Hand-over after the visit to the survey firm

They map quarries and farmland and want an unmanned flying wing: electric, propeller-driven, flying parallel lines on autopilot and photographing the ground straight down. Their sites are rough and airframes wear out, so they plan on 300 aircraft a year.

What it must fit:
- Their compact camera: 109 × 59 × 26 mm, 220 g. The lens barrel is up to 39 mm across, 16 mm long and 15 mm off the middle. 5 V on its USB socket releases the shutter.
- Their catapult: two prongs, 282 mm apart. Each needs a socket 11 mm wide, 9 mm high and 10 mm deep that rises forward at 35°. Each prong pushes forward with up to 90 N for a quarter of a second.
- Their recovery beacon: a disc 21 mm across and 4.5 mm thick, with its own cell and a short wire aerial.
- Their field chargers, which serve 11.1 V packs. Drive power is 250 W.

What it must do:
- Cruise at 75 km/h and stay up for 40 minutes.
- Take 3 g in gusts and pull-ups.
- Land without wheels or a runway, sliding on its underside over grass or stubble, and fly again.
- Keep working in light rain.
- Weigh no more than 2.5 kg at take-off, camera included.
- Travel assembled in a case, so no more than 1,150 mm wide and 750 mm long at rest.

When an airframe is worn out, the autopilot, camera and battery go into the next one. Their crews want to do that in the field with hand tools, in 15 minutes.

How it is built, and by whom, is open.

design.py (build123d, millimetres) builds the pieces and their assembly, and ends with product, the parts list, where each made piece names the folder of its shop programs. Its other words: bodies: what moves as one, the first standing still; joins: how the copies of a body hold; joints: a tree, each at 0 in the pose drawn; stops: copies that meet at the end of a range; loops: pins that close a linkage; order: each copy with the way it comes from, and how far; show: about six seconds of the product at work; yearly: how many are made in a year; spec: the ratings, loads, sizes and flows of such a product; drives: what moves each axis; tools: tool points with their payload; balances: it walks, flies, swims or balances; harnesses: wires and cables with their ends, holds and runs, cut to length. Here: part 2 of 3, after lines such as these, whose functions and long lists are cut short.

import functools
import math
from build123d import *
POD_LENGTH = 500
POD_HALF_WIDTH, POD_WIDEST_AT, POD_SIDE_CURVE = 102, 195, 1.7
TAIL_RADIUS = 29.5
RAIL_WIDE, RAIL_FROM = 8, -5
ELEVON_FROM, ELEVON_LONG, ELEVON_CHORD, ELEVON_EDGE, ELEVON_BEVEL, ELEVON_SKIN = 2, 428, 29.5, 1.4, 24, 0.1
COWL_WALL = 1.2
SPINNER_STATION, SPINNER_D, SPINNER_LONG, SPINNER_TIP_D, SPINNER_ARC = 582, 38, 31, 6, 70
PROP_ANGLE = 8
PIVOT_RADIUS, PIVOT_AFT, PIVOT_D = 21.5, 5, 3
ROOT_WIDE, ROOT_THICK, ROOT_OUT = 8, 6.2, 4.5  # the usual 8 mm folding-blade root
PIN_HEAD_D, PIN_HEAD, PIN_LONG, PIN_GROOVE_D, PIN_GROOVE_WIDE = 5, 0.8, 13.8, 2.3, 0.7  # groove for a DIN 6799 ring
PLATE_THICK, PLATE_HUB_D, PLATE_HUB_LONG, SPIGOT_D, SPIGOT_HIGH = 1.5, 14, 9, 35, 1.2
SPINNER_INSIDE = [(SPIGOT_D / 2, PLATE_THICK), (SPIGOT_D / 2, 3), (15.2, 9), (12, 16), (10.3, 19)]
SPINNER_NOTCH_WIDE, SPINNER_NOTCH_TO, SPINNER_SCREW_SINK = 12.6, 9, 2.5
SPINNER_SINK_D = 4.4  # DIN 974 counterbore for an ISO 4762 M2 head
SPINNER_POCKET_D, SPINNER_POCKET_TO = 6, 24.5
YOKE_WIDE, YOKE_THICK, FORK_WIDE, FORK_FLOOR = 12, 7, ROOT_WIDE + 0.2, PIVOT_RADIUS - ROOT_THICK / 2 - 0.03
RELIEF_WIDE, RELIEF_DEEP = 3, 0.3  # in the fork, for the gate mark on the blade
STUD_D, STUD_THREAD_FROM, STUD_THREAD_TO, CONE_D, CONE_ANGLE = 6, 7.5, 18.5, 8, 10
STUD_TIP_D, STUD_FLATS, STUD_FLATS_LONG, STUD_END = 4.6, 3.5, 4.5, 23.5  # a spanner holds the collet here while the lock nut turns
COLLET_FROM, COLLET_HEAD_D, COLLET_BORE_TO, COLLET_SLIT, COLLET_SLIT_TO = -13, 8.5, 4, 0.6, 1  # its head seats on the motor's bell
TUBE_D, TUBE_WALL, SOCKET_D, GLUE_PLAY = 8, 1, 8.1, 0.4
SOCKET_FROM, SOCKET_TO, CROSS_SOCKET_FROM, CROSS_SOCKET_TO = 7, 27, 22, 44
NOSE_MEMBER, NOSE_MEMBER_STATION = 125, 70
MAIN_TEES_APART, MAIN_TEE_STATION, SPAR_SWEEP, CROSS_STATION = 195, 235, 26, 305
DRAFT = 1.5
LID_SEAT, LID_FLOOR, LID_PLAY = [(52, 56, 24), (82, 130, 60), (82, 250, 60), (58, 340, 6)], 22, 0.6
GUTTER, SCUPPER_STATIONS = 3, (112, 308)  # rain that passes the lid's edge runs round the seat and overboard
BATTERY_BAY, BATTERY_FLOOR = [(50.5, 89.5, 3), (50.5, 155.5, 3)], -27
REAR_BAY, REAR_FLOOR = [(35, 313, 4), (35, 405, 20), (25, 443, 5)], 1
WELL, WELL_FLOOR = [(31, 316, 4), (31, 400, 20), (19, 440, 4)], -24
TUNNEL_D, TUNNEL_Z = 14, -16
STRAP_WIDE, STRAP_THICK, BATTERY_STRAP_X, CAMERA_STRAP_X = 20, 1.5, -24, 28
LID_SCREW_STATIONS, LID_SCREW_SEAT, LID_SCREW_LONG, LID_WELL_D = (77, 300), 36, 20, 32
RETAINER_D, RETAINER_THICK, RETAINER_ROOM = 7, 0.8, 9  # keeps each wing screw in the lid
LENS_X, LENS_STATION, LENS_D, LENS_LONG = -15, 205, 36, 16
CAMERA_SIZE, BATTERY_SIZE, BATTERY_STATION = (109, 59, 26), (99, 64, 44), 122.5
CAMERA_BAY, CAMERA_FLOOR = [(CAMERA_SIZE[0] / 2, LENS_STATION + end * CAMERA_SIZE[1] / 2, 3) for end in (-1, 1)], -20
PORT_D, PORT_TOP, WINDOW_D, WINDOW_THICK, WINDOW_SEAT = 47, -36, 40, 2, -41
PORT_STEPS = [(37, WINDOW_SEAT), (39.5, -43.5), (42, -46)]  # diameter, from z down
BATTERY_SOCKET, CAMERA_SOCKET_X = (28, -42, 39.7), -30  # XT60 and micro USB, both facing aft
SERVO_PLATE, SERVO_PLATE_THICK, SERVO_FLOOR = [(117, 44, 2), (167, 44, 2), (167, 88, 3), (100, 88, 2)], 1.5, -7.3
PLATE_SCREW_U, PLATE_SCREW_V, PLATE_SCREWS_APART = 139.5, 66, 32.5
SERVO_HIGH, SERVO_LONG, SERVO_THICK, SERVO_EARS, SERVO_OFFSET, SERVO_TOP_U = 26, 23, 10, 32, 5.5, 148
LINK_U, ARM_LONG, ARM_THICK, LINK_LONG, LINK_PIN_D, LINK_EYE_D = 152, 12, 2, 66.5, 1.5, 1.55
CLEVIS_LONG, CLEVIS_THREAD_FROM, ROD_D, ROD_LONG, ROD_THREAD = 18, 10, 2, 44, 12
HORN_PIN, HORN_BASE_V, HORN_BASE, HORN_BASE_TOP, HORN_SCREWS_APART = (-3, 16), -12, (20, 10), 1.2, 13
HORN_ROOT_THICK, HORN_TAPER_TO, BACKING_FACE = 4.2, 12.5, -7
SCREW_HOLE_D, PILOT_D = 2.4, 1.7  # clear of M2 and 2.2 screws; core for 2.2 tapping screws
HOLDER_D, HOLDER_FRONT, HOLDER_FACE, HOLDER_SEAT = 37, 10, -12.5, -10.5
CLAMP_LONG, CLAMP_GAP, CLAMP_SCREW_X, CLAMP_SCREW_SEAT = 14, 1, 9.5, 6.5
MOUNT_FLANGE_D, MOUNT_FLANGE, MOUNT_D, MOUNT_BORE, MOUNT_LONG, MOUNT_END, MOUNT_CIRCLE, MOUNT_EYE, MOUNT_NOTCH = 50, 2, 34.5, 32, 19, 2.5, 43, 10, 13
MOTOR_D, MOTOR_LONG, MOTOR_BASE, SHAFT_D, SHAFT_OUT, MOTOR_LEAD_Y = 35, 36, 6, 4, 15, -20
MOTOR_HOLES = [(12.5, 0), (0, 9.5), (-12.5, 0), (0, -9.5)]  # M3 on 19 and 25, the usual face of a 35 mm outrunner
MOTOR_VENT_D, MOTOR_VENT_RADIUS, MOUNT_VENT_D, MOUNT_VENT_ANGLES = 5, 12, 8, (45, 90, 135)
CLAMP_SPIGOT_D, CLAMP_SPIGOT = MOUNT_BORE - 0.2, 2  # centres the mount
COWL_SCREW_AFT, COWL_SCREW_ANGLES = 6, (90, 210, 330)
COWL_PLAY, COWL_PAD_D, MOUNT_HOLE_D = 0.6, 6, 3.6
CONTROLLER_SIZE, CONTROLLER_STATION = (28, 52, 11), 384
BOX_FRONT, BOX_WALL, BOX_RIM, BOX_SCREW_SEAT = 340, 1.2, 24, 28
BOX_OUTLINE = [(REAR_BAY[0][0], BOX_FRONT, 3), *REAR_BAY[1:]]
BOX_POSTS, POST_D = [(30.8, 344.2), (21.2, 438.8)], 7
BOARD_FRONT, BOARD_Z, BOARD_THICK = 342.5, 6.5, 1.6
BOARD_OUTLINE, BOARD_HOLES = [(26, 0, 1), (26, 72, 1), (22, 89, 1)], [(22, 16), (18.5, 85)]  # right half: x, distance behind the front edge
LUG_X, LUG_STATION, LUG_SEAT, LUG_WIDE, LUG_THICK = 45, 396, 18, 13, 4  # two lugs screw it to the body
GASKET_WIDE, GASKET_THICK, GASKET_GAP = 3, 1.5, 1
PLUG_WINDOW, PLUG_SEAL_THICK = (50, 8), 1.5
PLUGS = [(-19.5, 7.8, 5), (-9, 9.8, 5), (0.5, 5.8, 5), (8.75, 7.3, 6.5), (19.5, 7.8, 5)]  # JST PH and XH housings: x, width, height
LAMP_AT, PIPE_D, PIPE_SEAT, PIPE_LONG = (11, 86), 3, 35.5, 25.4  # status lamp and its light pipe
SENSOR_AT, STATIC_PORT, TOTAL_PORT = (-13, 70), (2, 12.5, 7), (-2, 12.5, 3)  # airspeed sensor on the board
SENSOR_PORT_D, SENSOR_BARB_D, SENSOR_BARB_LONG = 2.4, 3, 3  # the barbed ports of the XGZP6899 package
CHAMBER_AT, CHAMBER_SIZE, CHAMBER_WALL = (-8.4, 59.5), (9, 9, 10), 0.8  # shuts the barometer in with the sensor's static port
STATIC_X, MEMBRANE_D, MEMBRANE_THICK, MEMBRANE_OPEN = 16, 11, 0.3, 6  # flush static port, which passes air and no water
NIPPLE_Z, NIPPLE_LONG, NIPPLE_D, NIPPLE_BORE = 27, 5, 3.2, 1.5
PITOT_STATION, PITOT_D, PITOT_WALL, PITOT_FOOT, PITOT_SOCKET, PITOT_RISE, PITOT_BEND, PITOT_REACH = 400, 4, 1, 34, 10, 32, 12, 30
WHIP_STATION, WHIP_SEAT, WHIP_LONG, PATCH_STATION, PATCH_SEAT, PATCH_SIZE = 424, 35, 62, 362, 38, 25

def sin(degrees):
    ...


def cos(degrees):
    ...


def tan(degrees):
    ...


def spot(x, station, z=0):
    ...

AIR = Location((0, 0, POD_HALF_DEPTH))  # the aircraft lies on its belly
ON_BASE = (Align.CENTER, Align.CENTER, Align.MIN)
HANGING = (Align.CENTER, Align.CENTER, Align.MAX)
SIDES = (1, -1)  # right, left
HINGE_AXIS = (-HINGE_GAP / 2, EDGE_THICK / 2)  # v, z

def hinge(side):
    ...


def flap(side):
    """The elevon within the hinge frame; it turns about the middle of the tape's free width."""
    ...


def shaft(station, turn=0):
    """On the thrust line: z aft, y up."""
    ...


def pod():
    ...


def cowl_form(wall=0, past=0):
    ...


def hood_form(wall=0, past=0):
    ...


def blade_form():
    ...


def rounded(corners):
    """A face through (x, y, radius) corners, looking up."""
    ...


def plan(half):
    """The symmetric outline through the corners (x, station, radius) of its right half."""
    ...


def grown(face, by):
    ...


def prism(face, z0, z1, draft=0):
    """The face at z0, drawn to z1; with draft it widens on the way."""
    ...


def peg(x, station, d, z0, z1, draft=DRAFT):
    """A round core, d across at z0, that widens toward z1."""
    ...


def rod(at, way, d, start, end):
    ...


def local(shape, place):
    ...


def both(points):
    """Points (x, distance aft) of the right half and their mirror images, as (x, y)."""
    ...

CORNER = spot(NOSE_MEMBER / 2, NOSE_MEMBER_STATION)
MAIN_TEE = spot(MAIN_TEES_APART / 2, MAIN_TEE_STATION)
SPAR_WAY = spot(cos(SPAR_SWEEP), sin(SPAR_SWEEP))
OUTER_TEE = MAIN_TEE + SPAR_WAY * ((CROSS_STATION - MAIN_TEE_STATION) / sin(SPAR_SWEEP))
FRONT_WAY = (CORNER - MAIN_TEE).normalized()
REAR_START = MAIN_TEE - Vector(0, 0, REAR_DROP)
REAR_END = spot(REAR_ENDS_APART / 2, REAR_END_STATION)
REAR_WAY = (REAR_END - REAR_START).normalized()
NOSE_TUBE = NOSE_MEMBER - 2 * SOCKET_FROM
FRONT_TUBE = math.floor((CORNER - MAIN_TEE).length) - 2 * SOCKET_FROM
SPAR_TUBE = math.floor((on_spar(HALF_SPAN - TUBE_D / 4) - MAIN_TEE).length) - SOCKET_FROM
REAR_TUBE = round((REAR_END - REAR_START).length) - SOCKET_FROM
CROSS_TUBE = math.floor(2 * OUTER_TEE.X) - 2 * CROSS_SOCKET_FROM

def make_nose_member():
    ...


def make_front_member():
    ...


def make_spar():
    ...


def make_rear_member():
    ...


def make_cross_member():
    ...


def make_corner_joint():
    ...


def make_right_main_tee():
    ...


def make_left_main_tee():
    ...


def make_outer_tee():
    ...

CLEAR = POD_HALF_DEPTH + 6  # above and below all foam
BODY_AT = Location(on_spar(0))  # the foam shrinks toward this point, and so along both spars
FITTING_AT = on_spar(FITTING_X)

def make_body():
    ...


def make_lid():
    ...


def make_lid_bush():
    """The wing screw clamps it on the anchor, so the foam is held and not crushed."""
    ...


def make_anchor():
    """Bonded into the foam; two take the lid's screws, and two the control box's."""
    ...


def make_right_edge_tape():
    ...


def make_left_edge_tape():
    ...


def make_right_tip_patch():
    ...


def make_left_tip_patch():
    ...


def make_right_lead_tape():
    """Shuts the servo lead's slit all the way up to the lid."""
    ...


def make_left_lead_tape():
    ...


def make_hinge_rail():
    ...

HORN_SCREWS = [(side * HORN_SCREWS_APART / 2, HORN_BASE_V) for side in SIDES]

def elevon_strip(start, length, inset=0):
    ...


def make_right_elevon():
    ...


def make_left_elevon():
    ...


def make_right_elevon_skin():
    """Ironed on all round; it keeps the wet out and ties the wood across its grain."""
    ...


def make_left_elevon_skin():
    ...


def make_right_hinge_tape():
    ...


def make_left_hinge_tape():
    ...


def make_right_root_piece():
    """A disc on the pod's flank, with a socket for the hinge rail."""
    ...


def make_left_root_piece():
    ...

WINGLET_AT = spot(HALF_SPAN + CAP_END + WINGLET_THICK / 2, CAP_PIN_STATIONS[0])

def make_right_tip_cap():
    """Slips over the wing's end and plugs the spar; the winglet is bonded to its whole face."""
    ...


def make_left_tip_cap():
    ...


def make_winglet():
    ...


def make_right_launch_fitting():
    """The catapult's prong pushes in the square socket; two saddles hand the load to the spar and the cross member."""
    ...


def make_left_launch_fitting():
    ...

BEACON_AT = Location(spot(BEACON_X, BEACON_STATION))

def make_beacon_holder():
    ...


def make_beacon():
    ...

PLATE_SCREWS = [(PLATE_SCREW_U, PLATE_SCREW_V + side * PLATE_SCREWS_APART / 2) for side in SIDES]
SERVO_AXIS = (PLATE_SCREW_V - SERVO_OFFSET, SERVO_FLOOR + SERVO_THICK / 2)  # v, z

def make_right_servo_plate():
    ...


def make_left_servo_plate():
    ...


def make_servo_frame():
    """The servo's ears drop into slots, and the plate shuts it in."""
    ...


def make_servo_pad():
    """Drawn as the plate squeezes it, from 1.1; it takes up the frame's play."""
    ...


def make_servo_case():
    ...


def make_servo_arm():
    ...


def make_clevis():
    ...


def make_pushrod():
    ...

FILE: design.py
def make_horn():
    v, z = HORN_PIN
    with BuildPart() as horn:
        with BuildSketch(Plane.XY.offset(HORN_BASE_TOP)):
            with Locations((0, HORN_BASE_V)):
                RectangleRounded(*HORN_BASE, 3)
        extrude(amount=-4)
        with BuildSketch(Plane.YZ):
            Polygon((HORN_BASE_V - 4.5, 0.5), (HORN_BASE_V + 4.5, 0.5), (v + 2.3, z - 0.7), (v - 2, z + 1.3), align=None)
            with Locations(HORN_PIN):
                Circle(2.5)
                Circle(LINK_EYE_D / 2, mode=Mode.SUBTRACT)
        extrude(amount=HORN_ROOT_THICK / 2, both=True)
        with BuildSketch(Plane.XZ):
            Polygon((HORN_ROOT_THICK / 2, HORN_BASE_TOP + 1), (HORN_ROOT_THICK, HORN_BASE_TOP + 1), (HORN_ROOT_THICK, 2 * z), (ARM_THICK / 2, 2 * z), (ARM_THICK / 2, HORN_TAPER_TO), align=None)
            mirror(about=Plane.YZ)
        extrude(amount=ELEVON_CHORD, both=True, mode=Mode.SUBTRACT)
        add(elevon_strip(-20, 40), mode=Mode.SUBTRACT)
        with Locations(*HORN_SCREWS):
            Hole(SCREW_HOLE_D / 2)
    return horn.part


def make_backing_plate():
    with BuildPart() as plate:
        with BuildSketch(Plane.XY.offset(BACKING_FACE)):
            with Locations((0, HORN_BASE_V)):
                RectangleRounded(*HORN_BASE, 3)
        extrude(amount=3.5)
        with Locations(*HORN_SCREWS):
            Hole(SCREW_HOLE_D / 2)
        add(elevon_strip(-20, 40), mode=Mode.SUBTRACT)
    return plate.part


def linkage(side):
    """The pins of servo arm and horn as (v, z), and the arm's lean from upright."""
    horn = (flap(side) * Pos(0, *HORN_PIN)).position
    dv, dz = horn.Y - SERVO_AXIS[0], horn.Z - SERVO_AXIS[1]
    apart = math.hypot(dv, dz)
    angle = math.degrees(math.atan2(dz, dv) - math.acos((ARM_LONG ** 2 + apart ** 2 - LINK_LONG ** 2) / (2 * ARM_LONG * apart)))
    return (SERVO_AXIS[0] + ARM_LONG * cos(angle), SERVO_AXIS[1] + ARM_LONG * sin(angle)), (horn.Y, horn.Z), angle - 90


def link(side):
    """At the servo arm's pin, with z along the pushrod."""
    arm, horn, _ = linkage(side)
    return hinge(side) * Plane((side * LINK_U, *arm), x_dir=(1, 0, 0), z_dir=(0, horn[0] - arm[0], horn[1] - arm[1])).location


# ---------------------------------------------------------------- tail and propeller

MOUNT_STATION = POD_LENGTH + CLAMP_LONG
MOTOR_STATION = MOUNT_STATION + MOUNT_LONG
MOUNT_HOLES = [(MOUNT_CIRCLE / 2 * cos(a), MOUNT_CIRCLE / 2 * sin(a)) for a in range(45, 360, 90)]
MOTOR_VENTS = [(MOTOR_VENT_RADIUS * cos(a), MOTOR_VENT_RADIUS * sin(a)) for a in range(45, 360, 90)]
CLAMP_SCREWS = [Location((side * CLAMP_SCREW_X, 0, CLAMP_LONG / 2), (-90, 0, 0)) for side in SIDES]


@functools.cache
def cowl_screws():
    """On the tail housing's skin, z outward."""
    hits = [max(cowl_form().find_intersection_points(Axis((0, 0, COWL_SCREW_AFT), way)), key=lambda hit: hit[0].dot(way))
            for way in (Vector(cos(a), sin(a), 0) for a in COWL_SCREW_ANGLES)]
    return [Plane(at, z_dir=normal).location for at, normal in hits]


def make_tail_housing():
    with BuildPart() as housing:
        add(cowl_form())
        add(hood_form())
        add(cowl_form(COWL_WALL, 0.2), mode=Mode.SUBTRACT)
        add(hood_form(COWL_WALL, 0.2), mode=Mode.SUBTRACT)
        with Locations(*cowl_screws()):
            Cylinder(SCREW_HOLE_D / 2, 6, mode=Mode.SUBTRACT)
    return housing.part


def clamp_half(way):
    """The upper (1) or lower (-1) jaw on the ends of the rear members; pads on its rim carry the tail housing."""
    with BuildPart() as jaw:
        with Locations((0, way * (CLAMP_GAP + 2 * TAIL_RADIUS) / 2, 0)):
            Box(4 * TAIL_RADIUS, 2 * TAIL_RADIUS, CLAMP_LONG, align=ON_BASE)
        add(cowl_form(COWL_WALL + COWL_PLAY, 0.7), mode=Mode.INTERSECT)
        with Locations(*(place * Pos(0, 0, -COWL_WALL - 0.2) for place in cowl_screws() if way * place.position.Y > 0)):
            Cylinder(COWL_PAD_D / 2, 2, align=HANGING)
        with BuildSketch(Plane.XY.offset(CLAMP_LONG)):
            Circle(CLAMP_SPIGOT_D / 2)
            Circle(CLAMP_SPIGOT_D / 2 - CLAMP_SPIGOT, mode=Mode.SUBTRACT)
            with Locations((0, way * (TAIL_RADIUS + TUBE_D))):
                Rectangle(2 * TAIL_RADIUS, 2 * TAIL_RADIUS + TUBE_D, mode=Mode.INTERSECT)
        extrude(amount=CLAMP_SPIGOT)
        groove = rod(REAR_END, REAR_WAY, SOCKET_D, -20, 10)
        add([local(g, shaft(POD_LENGTH)) for g in (groove, groove.mirror(Plane.YZ))], mode=Mode.SUBTRACT)
        with Locations(*((x, y, CLAMP_LONG) for x, y in MOUNT_HOLES)):
            Cylinder(2, 6, align=HANGING, mode=Mode.SUBTRACT)  # M3 inserts
        with Locations(*cowl_screws()):
            Cylinder(PILOT_D / 2, 10.5, align=HANGING, mode=Mode.SUBTRACT)
    return jaw.part


def make_upper_clamp():
    with BuildPart() as jaw:
        add(clamp_half(1))
        with Locations(*CLAMP_SCREWS):
            Hole(1.7)
            with Locations((0, 0, CLAMP_SCREW_SEAT)):
                Cylinder(3.1, TAIL_RADIUS, align=ON_BASE, mode=Mode.SUBTRACT)
        with BuildSketch():
            with Locations((0, 11)):
                RectangleRounded(8, 13, 2)
        extrude(amount=CLAMP_LONG + CLAMP_SPIGOT, mode=Mode.SUBTRACT)
    return jaw.part


def make_lower_clamp():
    with BuildPart() as jaw:
        add(clamp_half(-1))
        with Locations(*CLAMP_SCREWS):
            Cylinder(2, 7, align=HANGING, mode=Mode.SUBTRACT)  # M3 inserts
        with BuildSketch():
            with Locations((0, TUNNEL_Z - 10)):
                SlotCenterToCenter(20, TUNNEL_D, rotation=90)  # the motor's leads and air
        extrude(amount=CLAMP_LONG + CLAMP_SPIGOT, mode=Mode.SUBTRACT)
    return jaw.part


def turned(profile):
    """The solid that a profile of (radius, z) sweeps round z."""
    with BuildPart() as part:
        with BuildSketch(Plane.XZ):
            Polygon(*profile, align=None)
        revolve(axis=Axis.Z)
    return part.part


MOUNT_NOTCH_FLOOR = MOUNT_D / 2 + 0.5


def make_motor_mount():
    with BuildPart() as mount:
        Cylinder(MOUNT_FLANGE_D / 2, MOUNT_FLANGE, align=ON_BASE)
        Cylinder(MOUNT_D / 2, MOUNT_LONG, align=ON_BASE)
        chamfer(mount.edges().group_by(Axis.Z)[-1], 0.5)
        Cylinder(MOUNT_BORE / 2, MOUNT_LONG - MOUNT_END, align=ON_BASE, mode=Mode.SUBTRACT)
        Hole(MOUNT_EYE / 2)
        with Locations(*MOUNT_HOLES, *MOTOR_HOLES):
            Hole(MOUNT_HOLE_D / 2)
        with Locations(*MOTOR_VENTS):
            Hole(MOTOR_VENT_D / 2)
        with BuildSketch():
            with Locations((0, -MOUNT_NOTCH_FLOOR)):
                RectangleRounded(MOUNT_NOTCH, 20, 2.5, align=(Align.CENTER, Align.MAX))  # the motor's leads
        extrude(amount=MOUNT_FLANGE, mode=Mode.SUBTRACT)
        add([rod((0, 0, MOUNT_LONG / 2), (cos(a), sin(a), 0), MOUNT_VENT_D, MOUNT_EYE, MOUNT_D) for a in MOUNT_VENT_ANGLES], mode=Mode.SUBTRACT)  # from the scoop to the windings
    return mount.part


def make_motor_stator():
    with BuildPart() as stator:
        Cylinder(MOTOR_D / 2, MOTOR_BASE, align=ON_BASE)
        with Locations((0, MOTOR_LEAD_Y + 1.5, MOTOR_BASE / 2)):
            Box(11, 7, MOTOR_BASE - 1)  # where the leads leave
        with Locations(*MOTOR_HOLES):
            Hole(1.5)
        with Locations(*MOTOR_VENTS):
            Hole(MOTOR_VENT_D / 2)
        Cylinder(6, MOTOR_LONG - 4, align=ON_BASE)  # tube with the two ball bearings
        with BuildSketch(Plane.XY.offset(MOTOR_BASE + 3)):
            Circle(14)
            with PolarLocations(12, 12):
                Rectangle(8, 1.4, mode=Mode.SUBTRACT)  # twelve wound teeth
        extrude(amount=21)
        Hole(SHAFT_D / 2 + 0.02)
    return stator.part


def make_motor_rotor():
    with BuildPart() as rotor:
        add(turned([(14.4, MOTOR_BASE + 0.5), (MOTOR_D / 2, MOTOR_BASE + 0.5), (MOTOR_D / 2, MOTOR_LONG - 3), (MOTOR_D / 2 - 3, MOTOR_LONG), (0, MOTOR_LONG), (0, MOTOR_LONG - 3.9), (14.4, MOTOR_LONG - 3.9)]))
        with PolarLocations(10, 6):
            Hole(3)
        add(rod((0, 0, 0), (0, 0, 1), SHAFT_D, -2, MOTOR_LONG + SHAFT_OUT))
        chamfer(rotor.edges().group_by(Axis.Z)[-1], 0.4)
        add(rod((0, 0, 0), (0, 0, 1), 7, -0.8, -0.1))  # circlip
    return rotor.part


def cone_at(d):
    """Where the collet's cone is d across."""
    return -PLATE_HUB_LONG + (CONE_D - d) / 2 / tan(CONE_ANGLE)


STUD_HOLE = STUD_D + 0.1
COLLET_PROFILE = [(COLLET_HEAD_D / 2, COLLET_FROM), (COLLET_HEAD_D / 2, cone_at(COLLET_HEAD_D)), (STUD_D / 2, cone_at(STUD_D)), (STUD_D / 2, STUD_THREAD_TO - 0.7),
                  (STUD_TIP_D / 2, STUD_THREAD_TO), (STUD_TIP_D / 2, STUD_END)]
COLLET_TAP_DEEP = 8


def make_collet():
    with BuildPart() as collet:
        add(turned([(0, COLLET_FROM), *COLLET_PROFILE, (0, STUD_END)]))
        add(rod((0, 0, 0), (0, 0, 1), SHAFT_D, COLLET_FROM, COLLET_BORE_TO), mode=Mode.SUBTRACT)
        add(rod((0, 0, 0), (0, 0, 1), 2, STUD_END - COLLET_TAP_DEEP, STUD_END), mode=Mode.SUBTRACT)  # M2
        with Locations((0, 0, COLLET_SLIT_TO)):
            Box(2 * CONE_D, COLLET_SLIT, 20, align=HANGING, mode=Mode.SUBTRACT)
        with BuildSketch(Plane.XY.offset(STUD_END)):
            with GridLocations(0, STUD_FLATS + STUD_D, 1, 2):
                Rectangle(STUD_D, STUD_D)
        extrude(amount=-STUD_FLATS_LONG, mode=Mode.SUBTRACT)
    return collet.part


PLATE_SLOT = YOKE_WIDE + 0.1


def make_spinner_plate():
    top, spigot = PLATE_THICK + SPIGOT_HIGH, SPIGOT_D / 2 - 0.03
    with BuildPart() as plate:
        add(turned([(CONE_D / 2, -PLATE_HUB_LONG), (PLATE_HUB_D / 2, -PLATE_HUB_LONG), (PLATE_HUB_D / 2, 0), (SPINNER_D / 2, 0), (SPINNER_D / 2, PLATE_THICK), (spigot, PLATE_THICK),
                    (spigot, top - 0.3), (spigot - 0.3, top), (STUD_HOLE / 2, top), (STUD_HOLE / 2, cone_at(STUD_HOLE))]))
        with Locations((0, 0, PLATE_THICK)):
            Box(2 * SPINNER_D, PLATE_SLOT, 5, align=ON_BASE, mode=Mode.SUBTRACT)  # keys the yoke
    return plate.part


def make_yoke():
    with BuildPart() as yoke:
        with BuildSketch(Plane.XZ):
            SlotCenterToCenter(2 * PIVOT_RADIUS, YOKE_THICK)
            with GridLocations(2 * PIVOT_RADIUS, 0, 2, 1):
                Circle(PIVOT_D / 2 + 0.05, mode=Mode.SUBTRACT)
        extrude(amount=YOKE_WIDE / 2, both=True)
        with PolarLocations(FORK_FLOOR, 2):
            Box(10, FORK_WIDE, 10, align=(Align.MIN, Align.CENTER, Align.CENTER), mode=Mode.SUBTRACT)
        with PolarLocations(FORK_FLOOR, 2):
            Box(2 * RELIEF_DEEP, RELIEF_WIDE, 10, mode=Mode.SUBTRACT)
        Hole(STUD_HOLE / 2)
    return yoke.part


def make_spinner():
    with BuildPart() as spinner:
        with BuildSketch(Plane.XZ):
            with BuildLine():
                RadiusArc((SPINNER_D / 2, PLATE_THICK), (SPINNER_TIP_D / 2, SPINNER_LONG), -SPINNER_ARC)
                Polyline((SPINNER_TIP_D / 2, SPINNER_LONG), (0, SPINNER_LONG), (0, SPINNER_INSIDE[-1][1]), *SPINNER_INSIDE[::-1], (SPINNER_D / 2, PLATE_THICK))
            make_face()
        revolve(axis=Axis.Z)
        with Locations((0, 0, SPINNER_LONG)):
            CounterBoreHole(1.2, SPINNER_SINK_D / 2, SPINNER_SCREW_SINK)
        Cylinder(SPINNER_POCKET_D / 2, SPINNER_POCKET_TO, align=ON_BASE, mode=Mode.SUBTRACT)  # for the collet's tip
        Box(2 * SPINNER_D, SPINNER_NOTCH_WIDE, SPINNER_NOTCH_TO, align=ON_BASE, mode=Mode.SUBTRACT)
    return spinner.part


def make_blade():
    """The root's square heel keeps the blade off the tail, and its aft face stops it folded."""
    half = ROOT_THICK / 2
    with BuildPart() as blade:
        with BuildSketch(Plane.XZ):
            add(rounded([(-half, -half, 0.5), (ROOT_OUT, -half, 0), (ROOT_OUT, half, 1), (-half, half, half)]))
        extrude(amount=ROOT_WIDE / 2, both=True)
        add(blade_form())
        Cylinder(PIVOT_D / 2 + 0.05, 2 * ROOT_WIDE, rotation=(90, 0, 0), mode=Mode.SUBTRACT)
    return blade.part


PIN_GROOVE_AT = YOKE_WIDE + 0.05


def make_pivot_pin():
    with BuildPart() as pin:
        Cylinder(PIVOT_D / 2, PIN_LONG, align=ON_BASE)
        chamfer(pin.edges().sort_by(Axis.Z)[-1], 0.2)
        Cylinder(PIN_HEAD_D / 2, PIN_HEAD, align=HANGING)
        with BuildSketch(Plane.XY.offset(PIN_GROOVE_AT)):
            Circle(PIVOT_D)
            Circle(PIN_GROOVE_D / 2, mode=Mode.SUBTRACT)
        extrude(amount=PIN_GROOVE_WIDE, mode=Mode.SUBTRACT)
    return pin.part


def make_pivot_clip():
    with BuildPart() as clip:
        with BuildSketch():
            Circle(3)
            Circle(PIN_GROOVE_D / 2, mode=Mode.SUBTRACT)
            Rectangle(4, 1.94, align=(Align.MIN, Align.CENTER), mode=Mode.SUBTRACT)  # its mouth points outward, so spin seats it
        extrude(amount=0.6)
    return clip.part


def make_speed_controller():
    with BuildPart() as controller:
        Box(*CONTROLLER_SIZE, align=ON_BASE)
        fillet(controller.edges().filter_by(Axis.Y), 2)
        with Locations((0, 0, CONTROLLER_SIZE[2])):
            with GridLocations(3.5, 0, 6, 1):
                Box(1.8, 36, 4, mode=Mode.SUBTRACT)  # heat sink
    return controller.part


# ---------------------------------------------------------------- battery and camera

def make_battery():
    with BuildPart() as battery:
        Box(*BATTERY_SIZE, align=ON_BASE)
        fillet(battery.edges().filter_by(Axis.Z), 4)
        with Locations(BATTERY_SOCKET):
            Box(16, 12, 8.6, align=(Align.CENTER, Align.MIN, Align.CENTER))
    return battery.part


def make_camera():
    with BuildPart() as camera:
        Box(*CAMERA_SIZE, align=ON_BASE)
        fillet(camera.edges().filter_by(Axis.Z), 5)
        with Locations((LENS_X, 0)):
            Cylinder(LENS_D / 2 + 1.5, LENS_LONG / 2, align=HANGING)
            Cylinder(LENS_D / 2 - 2, LENS_LONG, align=HANGING)
        with Locations((LENS_X, 0, -LENS_LONG)):
            Cylinder(9, 2, mode=Mode.SUBTRACT)  # front lens
        with Locations((-17, 0, CAMERA_SIZE[2])):
            Box(62, 47, 0.8, mode=Mode.SUBTRACT)  # screen
    return camera.part


def strap(size):
    with BuildPart() as band:
        with BuildSketch(Plane.YZ):
            with Locations((0, size[2] / 2)):
                RectangleRounded(size[1] + 2 * STRAP_THICK, size[2] + 2 * STRAP_THICK, STRAP_THICK)
                Rectangle(size[1], size[2], mode=Mode.SUBTRACT)
        extrude(amount=STRAP_WIDE / 2, both=True)
    return band.part


def make_battery_strap():
    return strap(BATTERY_SIZE)


def make_camera_strap():
    return strap(CAMERA_SIZE)


PORT_AT = Location(spot(LENS_X, LENS_STATION))


def make_port_ring():
    with BuildPart() as port:
        add(peg(0, 0, PORT_D - 1, PORT_TOP, -CLEAR))
        with Locations((0, 0, PORT_TOP)):
            CounterSinkHole(WINDOW_D / 2 + 0.3, WINDOW_D / 2 + 0.8, PORT_TOP - WINDOW_SEAT, 90)
        for d, z in PORT_STEPS:
            with Locations((0, 0, z)):
                Cylinder(d / 2, CLEAR, align=HANGING, mode=Mode.SUBTRACT)
        add(local(pod(), PORT_AT), mode=Mode.INTERSECT)  # flush with the belly
    return port.part


def make_window():
    with BuildPart() as window:
        Cylinder(WINDOW_D / 2, WINDOW_THICK, align=ON_BASE)
    return window.part


# ---------------------------------------------------------------- control box

BOX_AT = Location(spot(0, BOX_FRONT))
BOARD_AT = Location(spot(0, BOARD_FRONT, BOARD_Z))
BOX_SQUEEZE = 0.4  # the foam grips the box by this much a side
RIM_GROWTH = BOX_SQUEEZE + (BOX_RIM - REAR_FLOOR) * tan(DRAFT)
BOX_SCREWS = both([(x, s - BOX_FRONT) for x, s in BOX_POSTS])
LUGS = both([(LUG_X, LUG_STATION - BOX_FRONT)])
PLUG_FLOOR = BOARD_Z + BOARD_THICK
PLUG_SEAL_AT = Location((0, BOX_SQUEEZE - BOX_WALL + (PLUG_FLOOR - REAR_FLOOR - BOX_WALL) * tan(DRAFT), PLUG_FLOOR), (90 - DRAFT, 0, 0))  # inside the front wall


def box_plan(by):
    return local(grown(plan(BOX_OUTLINE), by), BOX_AT)


def make_control_case():
    with BuildPart() as case:
        add(prism(box_plan(BOX_SQUEEZE), REAR_FLOOR, BOX_RIM, DRAFT))
        with BuildSketch(Plane.XY.offset(LUG_SEAT)):
            with Locations((0, BOX_FRONT - LUG_STATION)):
                SlotCenterToCenter(2 * LUG_X, LUG_WIDE)
            with Locations(*LUGS):
                SlotOverall(6, 4.5, mode=Mode.SUBTRACT)
        extrude(amount=LUG_THICK)
        add(prism(box_plan(BOX_SQUEEZE - BOX_WALL), REAR_FLOOR + BOX_WALL, BOX_RIM - BOX_WALL, DRAFT), mode=Mode.SUBTRACT)
        add(prism(box_plan(RIM_GROWTH - GASKET_WIDE), LUG_SEAT, BOX_RIM), mode=Mode.SUBTRACT)  # leaves a flange for the gasket
        with Locations(*((x, y, BOX_RIM) for x, y in BOX_SCREWS)):
            Cylinder(POST_D / 2 + 0.4, BOX_RIM - REAR_FLOOR - 1, align=HANGING)
            Cylinder(1.75, 6, align=HANGING, mode=Mode.SUBTRACT)  # M2.5 inserts
        with Locations(*((x, y + BOX_FRONT - BOARD_FRONT, BOARD_Z) for x, y in both(BOARD_HOLES))):
            Cylinder(POST_D / 2, BOARD_Z - REAR_FLOOR - 1, align=HANGING)
            Cylinder(1.75, 4.4, align=HANGING, mode=Mode.SUBTRACT)  # M2.5 inserts
        with BuildSketch(Plane.XZ):
            with Locations((0, PLUG_FLOOR - 0.5)):
                RectangleRounded(*PLUG_WINDOW, 1, align=(Align.CENTER, Align.MIN))
        extrude(amount=2, both=True, mode=Mode.SUBTRACT)
        with BuildSketch(Plane.YZ):  # carries the seat's gutter across, and roofs the plugs
            with Locations((0, LID_FLOOR)):
                Rectangle(RIM_GROWTH + GUTTER + BOX_WALL, GUTTER + 1, align=(Align.MIN, Align.MAX))
            with Locations((RIM_GROWTH, LID_FLOOR)):
                Rectangle(GUTTER, GUTTER, align=(Align.MIN, Align.MAX), mode=Mode.SUBTRACT)
        extrude(amount=REAR_BAY[0][0] + BOX_SQUEEZE, both=True)
    return case.part


def make_cover_gasket():
    with BuildPart() as gasket:
        with BuildSketch():
            add(box_plan(RIM_GROWTH))
            add(box_plan(RIM_GROWTH - GASKET_WIDE), mode=Mode.SUBTRACT)
        extrude(amount=GASKET_THICK)
    return gasket.part


def plug_seal_outline():
    with BuildSketch() as outline:
        with Locations((0, PLUG_WINDOW[1] / 2 - 0.5)):
            RectangleRounded(PLUG_WINDOW[0] + 4, PLUG_WINDOW[1] + 6, 1)
        for x, wide, high in PLUGS:
            with Locations((x, 0)):
                RectangleRounded(wide, high, 0.5, align=(Align.CENTER, Align.MIN), mode=Mode.SUBTRACT)
    return outline.sketch.face()


def make_plug_seal():
    """Closed-cell sponge behind the window; each plug pushes through its own hole."""
    with BuildPart() as seal:
        extrude(plug_seal_outline(), PLUG_SEAL_THICK)
    return seal.part


@functools.cache
def static_port():
    """The membrane's seat in the cover, with z square to the skin."""
    at, normal = max(pod().find_intersection_points(Axis(spot(STATIC_X, PITOT_STATION), (0, 0, 1))), key=lambda hit: hit[0].Z)
    return BOX_AT.inverse() * Plane(at - normal * 1.5 * MEMBRANE_THICK, z_dir=normal).location


def make_control_cover():
    pitot, whip, aerial = (BOX_FRONT - s for s in (PITOT_STATION, WHIP_STATION, PATCH_STATION))
    lamp = spot(LAMP_AT[0], LAMP_AT[1] + BOARD_FRONT - BOX_FRONT, CLEAR)
    with BuildPart() as room:
        add(prism(box_plan(RIM_GROWTH - BOX_WALL), BOX_RIM + GASKET_GAP + BOX_WALL, CLEAR))
        add(prism(box_plan(RIM_GROWTH - GASKET_WIDE), BOX_RIM - 1, CLEAR))
        add(local(pod(), BOX_AT * Pos(0, 0, BOX_WALL)), mode=Mode.INTERSECT)
        with Locations(*((x, y, 0) for x, y in BOX_SCREWS), *((x, pitot, NIPPLE_Z + NIPPLE_LONG) for x in (0, STATIC_X))):
            Cylinder(POST_D / 2 + 1, CLEAR, align=ON_BASE, mode=Mode.SUBTRACT)
        with Locations((0, pitot, NIPPLE_Z + NIPPLE_LONG)):
            Box(POD_HALF_WIDTH, POST_D - 1, CLEAR, align=ON_BASE, mode=Mode.SUBTRACT)  # rib under the pitot tube
        with Locations((0, whip, WHIP_SEAT - 2)):
            Cylinder(8, CLEAR, align=ON_BASE, mode=Mode.SUBTRACT)
        with Locations(lamp):
            Cylinder(POST_D / 2 + 0.4, CLEAR - PIPE_SEAT + 5, align=HANGING, mode=Mode.SUBTRACT)
        with Locations((0, aerial, PATCH_SEAT)):
            Box(PATCH_SIZE + 1, PATCH_SIZE + 1, CLEAR, align=ON_BASE, mode=Mode.SUBTRACT)
    with BuildPart() as cover:
        add(prism(box_plan(RIM_GROWTH), BOX_RIM + GASKET_GAP, CLEAR))
        add(local(pod(), BOX_AT), mode=Mode.INTERSECT)  # flush with the pod's back
        add(room.part, mode=Mode.SUBTRACT)
        with Locations(*((x, y, BOX_RIM) for x, y in BOX_SCREWS)):
            Cylinder(2.2, GASKET_GAP, align=ON_BASE)  # stops that set the gasket's squeeze
        with Locations((0, pitot, PITOT_FOOT)):
            Cylinder(POST_D / 2 + 0.5, PITOT_SOCKET, align=ON_BASE)
        with Locations(*((x, y, CLEAR) for x, y in BOX_SCREWS)):
            CounterBoreHole(1.4, 2.5, CLEAR - BOX_SCREW_SEAT, CLEAR)
        with Locations((0, whip, CLEAR)):
            CounterBoreHole(3.3, 6, CLEAR - WHIP_SEAT, CLEAR)  # SMA bulkhead
        with Locations(lamp):
            CounterBoreHole((PIPE_D + GLUE_PLAY) / 2, 2.2, CLEAR - PIPE_SEAT, CLEAR)
        with Locations(*((x, pitot, NIPPLE_Z) for x in (0, STATIC_X))):
            Cylinder(NIPPLE_D / 2, NIPPLE_LONG, align=ON_BASE)  # for the hoses
            Cylinder(NIPPLE_BORE / 2, CLEAR, align=ON_BASE, mode=Mode.SUBTRACT)
        with Locations(static_port()):
            Cylinder(MEMBRANE_D / 2 + 0.2, 2, align=ON_BASE, mode=Mode.SUBTRACT)
            Cylinder(MEMBRANE_OPEN / 2, 1, mode=Mode.SUBTRACT)
        add(rod((0, pitot, 0), (0, 0, 1), PITOT_D + GLUE_PLAY, PITOT_FOOT, CLEAR), mode=Mode.SUBTRACT)
    return cover.part


def make_static_membrane():
    with BuildPart() as membrane:
        Cylinder(MEMBRANE_D / 2, MEMBRANE_THICK, align=ON_BASE)
    return membrane.part


CHAMBER_NIPPLE = (0, CHAMBER_SIZE[1] / 2 + NIPPLE_LONG, STATIC_PORT[2])

def make_static_chamber():
    """Bonded airtight to the board, so that height and airspeed are both read against the static port."""
    wide, long, high = CHAMBER_SIZE
    _, reach, z = CHAMBER_NIPPLE
    port, bore = (SENSOR_AT[0] + STATIC_PORT[0] - CHAMBER_AT[0], 0, z), SENSOR_BARB_D + GLUE_PLAY
    with BuildPart() as chamber:
        Box(wide, long, high, align=ON_BASE)
        fillet(chamber.edges().filter_by(Axis.Z), CHAMBER_WALL)
        add(rod((0, 0, z), (0, 1, 0), NIPPLE_D, 0, reach))
        add(rod(port, (0, 1, 0), bore + 2 * CHAMBER_WALL, -long / 2, long / 2))  # carries the wall round the sensor's barb
        Box(wide - 2 * CHAMBER_WALL, long - 2 * CHAMBER_WALL, high - CHAMBER_WALL, align=ON_BASE, mode=Mode.SUBTRACT)
        add(rod((0, 0, z), (0, 1, 0), NIPPLE_BORE, 0, reach), mode=Mode.SUBTRACT)
        add(rod(port, (0, 1, 0), bore, -long / 2, long / 2 - CHAMBER_WALL), mode=Mode.SUBTRACT)
    return chamber.part


def make_autopilot_board():
    with BuildPart() as board:
        add(prism(plan(BOARD_OUTLINE), 0, BOARD_THICK))
        with Locations(*both(BOARD_HOLES)):
            Hole(1.35)
    return board.part


def make_light_pipe():
    with BuildPart() as pipe:
        Cylinder(PIPE_D / 2, PIPE_LONG, align=HANGING)
        Cylinder(2, 1.5, align=ON_BASE)
        fillet(pipe.edges().sort_by(Axis.Z)[-1], 1)
    return pipe.part


def make_airspeed_sensor():
    with BuildPart() as sensor:
        Box(12, 12, 9.5, align=ON_BASE)
        add([rod((x, 0, z), (0, 1, 0), SENSOR_PORT_D, 0, y - SENSOR_BARB_LONG) for x, y, z in (TOTAL_PORT, STATIC_PORT)])
        with Locations(*(Location(tip, (-90, 0, 0)) for tip in (TOTAL_PORT, STATIC_PORT))):
            Cone(SENSOR_BARB_D / 2, SENSOR_PORT_D / 2, SENSOR_BARB_LONG, align=HANGING)
    return sensor.part


def make_pitot_tube():
    with BuildPart() as pitot:
        with BuildLine(Plane.YZ):
            Line((0, 0), (0, PITOT_RISE))
            RadiusArc((0, PITOT_RISE), (PITOT_BEND, PITOT_RISE + PITOT_BEND), PITOT_BEND)
            Line((PITOT_BEND, PITOT_RISE + PITOT_BEND), (PITOT_BEND + PITOT_REACH, PITOT_RISE + PITOT_BEND))
        with BuildSketch():
            Circle(PITOT_D / 2)
            Circle(PITOT_D / 2 - PITOT_WALL, mode=Mode.SUBTRACT)
        sweep()
    return pitot.part


def make_satellite_aerial():
    with BuildPart() as aerial:
        Box(PATCH_SIZE, PATCH_SIZE, 4, align=HANGING)
        chamfer(aerial.edges().filter_by(Axis.Z), 2)
        Box(PATCH_SIZE - 5, PATCH_SIZE - 5, 7, align=HANGING)  # amplifier
    return aerial.part


SMA_D = 6.35  # SMA, 1/4-36 UNS


def make_whip_aerial():
    with BuildPart() as whip:
        add(turned([(0, -7), (SMA_D / 2, -7), (SMA_D / 2, 0), (4.5, 0), (4.5, 12), (3, 16), (2.2, WHIP_LONG - 1), (1.2, WHIP_LONG), (0, WHIP_LONG)]))
        with Locations((0, 0, -7)):
            Box(4, 4, 4, align=HANGING)  # its lead leaves sideways
    return whip.part


# ---------------------------------------------------------------- standard parts

def screw(d, length, head, key):
    """head: its profile from the shank round to the top."""
    with BuildPart() as part:
        add(turned([(0, -length), (0.38 * d, -length), (d / 2, 0.12 * d - length), *head, (0, head[-1][1])]))
        with BuildSketch(Plane.XY.offset(head[-1][1])):
            if key:
                RegularPolygon(key / 2, 6, major_radius=False)
            else:
                Rectangle(d, d / 4)
                Rectangle(d / 4, d)
        extrude(amount=-0.55 * (head[-1][1] - head[0][1]), mode=Mode.SUBTRACT)
    return part.part


def cap_screw(d, length):
    across, key = {2: (3.8, 1.5), 2.5: (4.5, 2), 3: (5.5, 2.5)}[d]
    return screw(d, length, [(d / 2, 0), (across / 2, 0), (across / 2, 0.9 * d), (across / 2 - 0.1 * d, d)], key)


def dome_screw(d, length, across, high, key=0):
    return screw(d, length, [(d / 2, 0), (across / 2, 0), (across / 2, 0.3 * high), (0.42 * across, 0.7 * high), (0.28 * across, high)], key)


def nut(d, flats, high, collar=0):
    with BuildPart() as part:
        with BuildSketch():
            RegularPolygon(flats / 2, 6, major_radius=False)
        extrude(amount=high)
        if collar:
            with Locations((0, 0, high)):
                Cone(0.47 * flats, 0.4 * flats, collar, align=ON_BASE)
        Hole(d / 2)
    return part.part


def bush(bore, outside, high, align=ON_BASE):
    with BuildPart() as part:
        Cylinder(outside / 2, high, align=align)
        Hole(bore / 2)
    return part.part


def insert(d, length):
    return bush(d, d + 1, length, HANGING)


def make_lid_screw():
    with BuildPart() as part:
        add(turned([(0, -LID_SCREW_LONG), (1.5, -LID_SCREW_LONG), (2, 0.5 - LID_SCREW_LONG), (2, 0), (10, 0), (10, 2.5), (0, 2.5)]))
        with BuildSketch(Plane.XY.offset(2.5)):
            SlotOverall(18, 3)
        extrude(amount=5)
    return part.part


FLIP = Rot(180, 0, 0)
TAIL = AIR * shaft(POD_LENGTH)
MOUNT = AIR * shaft(MOUNT_STATION)
MOTOR = AIR * shaft(MOTOR_STATION)
HUB = AIR * shaft(SPINNER_STATION, PROP_ANGLE)
PIVOTS = [HUB * Rot(0, 0, angle) * Pos(PIVOT_RADIUS, 0, PIVOT_AFT) for angle in (0, 180)]
PINS = [pivot * Location((0, -side * YOKE_WIDE / 2, 0), (-side * 90, 0, 0)) for side, pivot in zip(SIDES, PIVOTS)]
BOX = AIR * BOX_AT
BOARD = AIR * BOARD_AT
SENSOR = BOARD * Location(spot(*SENSOR_AT, BOARD_THICK))
CHAMBER = BOARD * Location(spot(*CHAMBER_AT, BOARD_THICK))
ANCHORS = [*(AIR * Location(spot(0, station, LID_FLOOR)) for station in LID_SCREW_STATIONS), *(BOX * Pos(x, y, LUG_SEAT) for x, y in LUGS)]


def sided(side, point):
    return Vector(side * point.X, point.Y, point.Z)


def socket(side, at, way):
    """On the floor of a frame joint's socket, with z along its tube."""
    way = sided(side, way)
    return AIR * Plane(sided(side, at) + way * SOCKET_FROM, x_dir=way.cross(Vector(0, 0, side)), z_dir=way).location


def either(side, point):
    """A piece that is turned over for the left side."""
    return Location(sided(side, point), (0, 90 - 90 * side, 0))


def servo(side):
    return AIR * hinge(side) * either(side, Vector(SERVO_TOP_U, *SERVO_AXIS))


if __name__ == "__main__":
    front_member, spar, rear_member, lid_bush = make_front_member(), make_spar(), make_rear_member(), make_lid_bush()
    corner_joint, outer_tee, anchor, lid_screw = make_corner_joint(), make_outer_tee(), make_anchor(), make_lid_screw()
    hinge_rail, winglet, pivot_pin, pivot_clip = make_hinge_rail(), make_winglet(), make_pivot_pin(), make_pivot_clip()
    servo_frame, servo_pad, servo_case, servo_arm = make_servo_frame(), make_servo_pad(), make_servo_case(), make_servo_arm()
    clevis, pushrod, horn, backing_plate, blade = make_clevis(), make_pushrod(), make_horn(), make_backing_plate(), make_blade()
    plate_screw = screw(2, 5, [(1, -1.24), (2.24, 0)], 1.3)
    horn_screw, housing_screw, board_screw, motor_screw = dome_screw(2, 10, 4, 1.6), dome_screw(2.2, 9.5, 4.2, 1.8), dome_screw(2.5, 5, 5, 2.1), dome_screw(3, 6, 5.7, 1.65, 2)
    clamp_screw, mount_screw, cover_screw, box_screw = cap_screw(3, 12), cap_screw(3, 6), cap_screw(2.5, 8), dome_screw(4, 10, 7.6, 2.2, 2.5)
    insert_m2, insert_m25, insert_m3, insert_m4 = insert(2, 4), insert(2.5, 4), insert(3, 5), insert(4, 6)
    rod_nut, horn_nut, retainer = nut(2, 4, 1.6), nut(2, 4, 1.6), bush(4, RETAINER_D, RETAINER_THICK)
    assembly = Compound(children=[
        AIR * BODY_AT * make_body(),  # Body-1
        AIR * Location(spot(-NOSE_TUBE / 2, NOSE_MEMBER_STATION), (0, 90, 0)) * make_nose_member(),  # Nose member-1
        AIR * Location(spot(-CROSS_TUBE / 2, CROSS_STATION), (0, 90, 0)) * make_cross_member(),  # Cross member-1
        *[socket(side, MAIN_TEE, FRONT_WAY) * front_member for side in SIDES],  # Front member
        *[socket(side, MAIN_TEE, SPAR_WAY) * spar for side in SIDES],  # Spar
        *[socket(side, REAR_START, REAR_WAY) * rear_member for side in SIDES],  # Rear member
        *[AIR * either(side, CORNER) * corner_joint for side in SIDES],  # Corner joint
        AIR * Location(MAIN_TEE) * make_right_main_tee(),  # Right main tee-1
        AIR * Location(sided(-1, MAIN_TEE)) * make_left_main_tee(),  # Left main tee-1
        *[AIR * either(side, OUTER_TEE) * outer_tee for side in SIDES],  # Outer tee
        AIR * make_lid(),  # Lid-1
        *[place * anchor for place in ANCHORS],  # Anchor
        *[place * insert_m4 for place in ANCHORS],  # Anchor insert
        *[AIR * Location(spot(0, station, LID_SCREW_SEAT)) * lid_bush for station in LID_SCREW_STATIONS],  # Lid bush
        *[AIR * Location(spot(0, station, LID_SCREW_SEAT), (0, 0, 90)) * lid_screw for station in LID_SCREW_STATIONS],  # Lid screw
        *[AIR * Location(spot(0, station, LID_FLOOR + 0.5)) * retainer for station in LID_SCREW_STATIONS],  # Retaining washer
        AIR * make_right_edge_tape(),  # Right edge tape-1
        AIR * make_left_edge_tape(),  # Left edge tape-1
        AIR * make_right_tip_patch(),  # Right tip patch-1
        AIR * make_left_tip_patch(),  # Left tip patch-1
        AIR * make_right_lead_tape(),  # Right lead tape-1
        AIR * make_left_lead_tape(),  # Left lead tape-1
        *[AIR * hinge(side) * either(side, Vector(0, RAIL_WIDE / 2, 0)) * hinge_rail for side in SIDES],  # Hinge rail
        AIR * hinge(1) * make_right_root_piece(),  # Right root piece-1
        AIR * hinge(-1) * make_left_root_piece(),  # Left root piece-1
        AIR * hinge(1) * flap(1) * make_right_elevon(),  # Right elevon-1
        AIR * hinge(-1) * flap(-1) * make_left_elevon(),  # Left elevon-1
        AIR * hinge(1) * flap(1) * make_right_elevon_skin(),  # Right elevon skin-1
        AIR * hinge(-1) * flap(-1) * make_left_elevon_skin(),  # Left elevon skin-1
        AIR * hinge(1) * Pos(ELEVON_FROM + ELEVON_LONG / 2, *HINGE_AXIS) * make_right_hinge_tape(),  # Right hinge tape-1
        AIR * hinge(-1) * Pos(-ELEVON_FROM - ELEVON_LONG / 2, *HINGE_AXIS) * make_left_hinge_tape(),  # Left hinge tape-1
        *[AIR * Location(sided(side, WINGLET_AT)) * Plane.YZ.location * winglet for side in SIDES],  # Winglet
        AIR * make_right_tip_cap(),  # Right tip cap-1
        AIR * make_left_tip_cap(),  # Left tip cap-1
        AIR * Location(FITTING_AT) * make_right_launch_fitting(),  # Right launch fitting-1
        AIR * Location(sided(-1, FITTING_AT)) * make_left_launch_fitting(),  # Left launch fitting-1
        AIR * BEACON_AT * make_beacon_holder(),  # Beacon holder-1
        AIR * BEACON_AT * Pos(0, 0, HOLDER_SEAT) * make_beacon(),  # Beacon-1
        *[AIR * hinge(side) * Location((side * SERVO_TOP_U, PLATE_SCREW_V, SERVO_FLOOR), (0, 0, 90 - 90 * side)) * servo_frame for side in SIDES],  # Servo frame
        *[AIR * hinge(side) * Pos(side * u, v, SERVO_FLOOR) * FLIP * insert_m2 for side in SIDES for u, v in PLATE_SCREWS],  # Frame insert
        *[AIR * hinge(side) * Pos(side * (SERVO_TOP_U - SERVO_HIGH / 2), PLATE_SCREW_V, SERVO_FLOOR + SERVO_THICK) * servo_pad for side in SIDES],  # Servo pad
        *[servo(side) * servo_case for side in SIDES],  # Servo case
        *[servo(side) * Rot(side * linkage(side)[2] + 90 - 90 * side, 0, 0) * servo_arm for side in SIDES],  # Servo arm
        AIR * hinge(1) * Pos(0, 0, SERVO_FLOOR - SERVO_PLATE_THICK) * make_right_servo_plate(),  # Right servo plate-1
        AIR * hinge(-1) * Pos(0, 0, SERVO_FLOOR - SERVO_PLATE_THICK) * make_left_servo_plate(),  # Left servo plate-1
        *[AIR * hinge(side) * Pos(side * u, v, SERVO_FLOOR - SERVO_PLATE_THICK) * FLIP * plate_screw for side in SIDES for u, v in PLATE_SCREWS],  # Plate screw
        *[AIR * link(side) * Pos(0, 0, (LINK_LONG - ROD_LONG) / 2) * pushrod for side in SIDES],  # Pushrod
        *[AIR * link(side) * end * clevis for side in SIDES for end in (Pos(), Pos(0, 0, LINK_LONG) * FLIP)],  # Clevis
        *[AIR * link(side) * end * Pos(0, 0, CLEVIS_LONG) * rod_nut for side in SIDES for end in (Pos(), Pos(0, 0, LINK_LONG) * FLIP)],  # Rod nut
        *[AIR * hinge(side) * flap(side) * Pos(side * LINK_U, 0, 0) * horn for side in SIDES],  # Horn
        *[AIR * hinge(side) * flap(side) * Pos(side * LINK_U, 0, 0) * backing_plate for side in SIDES],  # Backing plate
        *[AIR * hinge(side) * flap(side) * Pos(side * LINK_U + u, v, HORN_BASE_TOP) * horn_screw for side in SIDES for u, v in HORN_SCREWS],  # Horn screw
        *[AIR * hinge(side) * flap(side) * Pos(side * LINK_U + u, v, BACKING_FACE) * FLIP * horn_nut for side in SIDES for u, v in HORN_SCREWS],  # Horn nut
        TAIL * make_lower_clamp(),  # Lower clamp-1
        TAIL * make_upper_clamp(),  # Upper clamp-1
        *[TAIL * place * Pos(0, 0, -CLAMP_GAP / 2) * insert_m3 for place in CLAMP_SCREWS],  # Clamp insert
        *[MOUNT * Pos(x, y) * insert_m3 for x, y in MOUNT_HOLES],  # Clamp insert
        *[TAIL * place * Pos(0, 0, CLAMP_SCREW_SEAT) * clamp_screw for place in CLAMP_SCREWS],  # Clamp screw
        MOUNT * make_motor_mount(),  # Motor mount-1
        *[MOUNT * Pos(x, y, MOUNT_FLANGE) * mount_screw for x, y in MOUNT_HOLES],  # Mount screw
        *[MOTOR * Pos(x, y, -MOUNT_END) * FLIP * motor_screw for x, y in MOTOR_HOLES],  # Motor screw
        MOTOR * make_motor_stator(),  # Motor stator-1
        MOTOR * make_motor_rotor(),  # Motor rotor-1
        TAIL * make_tail_housing(),  # Tail housing-1
        *[TAIL * place * housing_screw for place in cowl_screws()],  # Housing screw
        HUB * make_collet(),  # Collet-1
        HUB * make_spinner_plate(),  # Spinner plate-1
        HUB * Pos(0, 0, PIVOT_AFT) * make_yoke(),  # Yoke-1
        HUB * Pos(0, 0, PLATE_THICK + YOKE_THICK) * bush(6.4, 12, 1.6),  # Hub washer-1
        HUB * Pos(0, 0, PLATE_THICK + YOKE_THICK + 1.6) * nut(STUD_D, 10, 5.2, 1.8),  # Hub nut-1
        HUB * make_spinner(),  # Spinner-1
        HUB * Pos(0, 0, SPINNER_LONG - SPINNER_SCREW_SINK) * cap_screw(2, 10),  # Spinner screw-1
        *[place * blade for place in PIVOTS],  # Blade
        *[place * pivot_pin for place in PINS],  # Pivot pin
        *[place * Pos(0, 0, PIN_GROOVE_AT) * pivot_clip for place in PINS],  # Pivot clip
        AIR * Location(spot(0, CONTROLLER_STATION, WELL_FLOOR)) * make_speed_controller(),  # Speed controller-1
        AIR * Location(spot(0, BATTERY_STATION, BATTERY_FLOOR)) * make_battery(),  # Battery-1
        AIR * Location(spot(BATTERY_STRAP_X, BATTERY_STATION, BATTERY_FLOOR)) * make_battery_strap(),  # Battery strap-1
        AIR * Location(spot(0, LENS_STATION, CAMERA_FLOOR)) * make_camera(),  # Camera-1
        AIR * Location(spot(CAMERA_STRAP_X, LENS_STATION, CAMERA_FLOOR)) * make_camera_strap(),  # Camera strap-1
        AIR * PORT_AT * make_port_ring(),  # Port ring-1
        AIR * PORT_AT * Pos(0, 0, WINDOW_SEAT) * make_window(),  # Window-1
        BOX * make_control_case(),  # Control case-1
        BOX * make_control_cover(),  # Control cover-1
        BOX * Pos(0, 0, BOX_RIM) * make_cover_gasket(),  # Cover gasket-1
        BOX * PLUG_SEAL_AT * make_plug_seal(),  # Plug seal-1
        BOX * static_port() * make_static_membrane(),  # Static membrane-1
        *[BOX * Pos(x, y, LUG_SEAT + LUG_THICK) * box_screw for x, y in LUGS],  # Box screw
        *[BOX * Pos(x, y, BOX_RIM) * insert_m25 for x, y in BOX_SCREWS],  # Case insert
        *[BOARD * Pos(x, y) * insert_m25 for x, y in both(BOARD_HOLES)],  # Case insert
        *[BOX * Pos(x, y, BOX_SCREW_SEAT) * cover_screw for x, y in BOX_SCREWS],  # Cover screw
        BOARD * make_autopilot_board(),  # Autopilot board-1
        *[BOARD * Pos(x, y, BOARD_THICK) * board_screw for x, y in both(BOARD_HOLES)],  # Board screw
        SENSOR * make_airspeed_sensor(),  # Airspeed sensor-1
        CHAMBER * make_static_chamber(),  # Static chamber-1
        BOARD * Location(spot(*LAMP_AT, PIPE_SEAT - BOARD_Z)) * make_light_pipe(),  # Light pipe-1
        AIR * Location(spot(0, PITOT_STATION, PITOT_FOOT)) * make_pitot_tube(),  # Pitot tube-1
        AIR * Location(spot(0, PATCH_STATION, PATCH_SEAT)) * make_satellite_aerial(),  # Satellite aerial-1
        AIR * Location(spot(0, WHIP_STATION, WHIP_SEAT)) * make_whip_aerial(),  # Whip aerial-1
        AIR * Location(spot(0, WHIP_STATION, WHIP_SEAT - 4)) * nut(SMA_D, 8, 2),  # Aerial nut-1
    ])


def at(place, *point):
    return [round(v, 3) for v in (place * Pos(*point)).position]


def way(place, *direction):
    return [round(v, 6) for v in (place * Pos(*direction)).position - place.position]


def air(x, station, z):
    return at(AIR, x, -station, z)


def copies(name, *numbers):
    return [f"{name}-{n}" for n in numbers]


def made(material, finish, *names):
    return {name: {"folder": name.lower().replace(" ", "_"), "material": material, "finish": finish} for name in names}


def thread(male, d, pitch, start, end):
    return {"male": male, "d": d, "pitch": pitch, "from": list(start), "to": list(end)}


def put(names, direction=None, travel=30):
    step = {"put": [names] if isinstance(names, str) else names}
    return {**step, "from": list(direction), "travel": travel} if direction else step


UP, DOWN, AFT, AHEAD = [0, 0, 1], [0, 0, -1], [0, -1, 0], [0, 1, 0]
WINGS = [(1, 1, "Right"), (-1, 2, "Left")]  # side, number of its copies, name
LAMINATE = "phenolic laminate"
LIGHT_WOOD = "cedar"
FOAM = "foam"
FOAM_GREY, BLACK, CARBON = "#48444a plastic", "#1e1d21 plastic", "#2b2b2e plastic"
FILAMENT_TAPE = {"bought": "self-adhesive glass-filament tape 50 mm, off the roll", "material": "PET", "finish": "#c4bfc2 plastic", "flexible": True}
MOTOR_UNIT = "brushless outrunner motor 3536, 1100 KV, 11.1 V 250 W, shaft 4"
SERVO_UNIT = "wing servo 23 x 10 x 26, metal gears, ball bearing, 5 V, 0.35 N m"
WHIP_UNIT = "whip aerial 2.4 GHz on an SMA bulkhead with nut and lead"

pieces = {
    **made(FOAM, FOAM_GREY, "Body", "Lid"),
    **{name: {"bought": f"pultruded carbon fibre tube 8 x 6, cut {length} long", "material": "carbon fibre", "finish": CARBON, "grams": round(0.034 * length, 1)} for name, length in (
        ("Nose member", NOSE_TUBE), ("Cross member", CROSS_TUBE), ("Front member", FRONT_TUBE), ("Spar", SPAR_TUBE), ("Rear member", REAR_TUBE))},
    **made(LAMINATE, "#5d5962 plastic", "Winglet"),
    **made(LAMINATE, "#403e44 plastic", "Right servo plate", "Left servo plate"),
    **made("PA12", BLACK, "Corner joint", "Right main tee", "Left main tee", "Outer tee", "Anchor", "Lid bush", "Beacon holder", "Servo frame",
           "Horn", "Backing plate", "Lower clamp", "Upper clamp", "Port ring", "Control case"),
    **made("PA12", "#dcdad6 plastic", "Right root piece", "Left root piece"),
    **made("PA12", "#b9b2b4 plastic", "Right tip cap", "Left tip cap"),
    **made("resin", "grey plastic", "Static chamber"),
    **made("foam", BLACK, "Plug seal"),
    **made("PA12", "#ddd6c0 plastic", "Right launch fitting", "Left launch fitting"),
    **made(LIGHT_WOOD, "#3c3a40 paint", "Hinge rail", "Right elevon", "Left elevon"),
    **made("PA12", "#17171b paint", "Tail housing", "Control cover"),
    **made("aluminium 6061-T6", "aluminium", "Motor mount", "Spinner plate"),
    **made("aluminium 6061-T6", "polished aluminium", "Spinner"),
    **made("aluminium 7075-T6", "aluminium", "Collet", "Yoke"),
    **made("stainless steel 304", "stainless steel", "Pushrod", "Pitot tube"),
    **made("stainless steel 303", "stainless steel", "Pivot pin"),
    **made("FR4", "green plastic", "Autopilot board"),
    **{f"{name} {kind}": {**FILAMENT_TAPE, "grams": grams} for _, _, name in WINGS for kind, grams in (("edge tape", 4), ("tip patch", 2))},
    **{f"{name} {kind}": {"bought": f"{goods}, off the roll", "material": "PET", "finish": finish, "flexible": True, "grams": grams} for _, _, name in WINGS for kind, goods, finish, grams in (
        ("hinge tape", "two strips of polyester hinge tape 19 x 0.05 with waterproof acrylic adhesive", CARBON, 1.2), ("lead tape", "self-adhesive polyester film tape 19 mm", CARBON, 1),
        ("elevon skin", "iron-on woven polyester covering 0.1", "#3c3a40 plastic", 3))},
    "Blade": {"bought": "folding propeller blade 8 x 7, carbon-filled nylon, 8 mm root, 3 mm pivot, one of a balanced pair for 16,000 rpm", "material": "PA6-GF30", "finish": "#2a292e plastic", "grams": 3.6},
    "Cover gasket": {"bought": "self-adhesive closed-cell EPDM sponge strip 3 x 1.5, off the roll", "material": "foam", "finish": "black rubber", "grams": 0.3},
    "Static membrane": {"bought": "self-adhesive membrane vent 11 mm on a polyester backing, IP67", "material": "PET", "finish": "grey plastic", "grams": 0.1},
    "Retaining washer": {"bought": "nylon retaining washer for M4, 7 x 0.8", "material": "PA6", "finish": "white plastic", "grams": 0.1,
                         "threads": [thread(False, 4, 0.7, (0, 0, 0), (0, 0, RETAINER_THICK))]},
    **{name: {"bought": "hook-and-loop strap 20 mm", "material": "fabric", "finish": "black fabric", "grams": 3} for name in ("Battery strap", "Camera strap")},
    "Motor stator": {"bought": MOTOR_UNIT, "material": "aluminium, copper and silicon steel", "finish": "copper", "grams": 62,
                     "threads": [thread(False, 3, 0.5, (x, y, 0), (x, y, MOTOR_BASE)) for x, y in MOTOR_HOLES]},
    "Motor rotor": {"bought": MOTOR_UNIT, "material": "steel", "finish": "blackened steel", "grams": 42},
    "Servo case": {"bought": SERVO_UNIT, "material": "PA6-GF30", "finish": "black plastic", "grams": 13},
    "Servo arm": {"bought": SERVO_UNIT, "material": "PA6-GF30", "finish": "white plastic", "grams": 1},
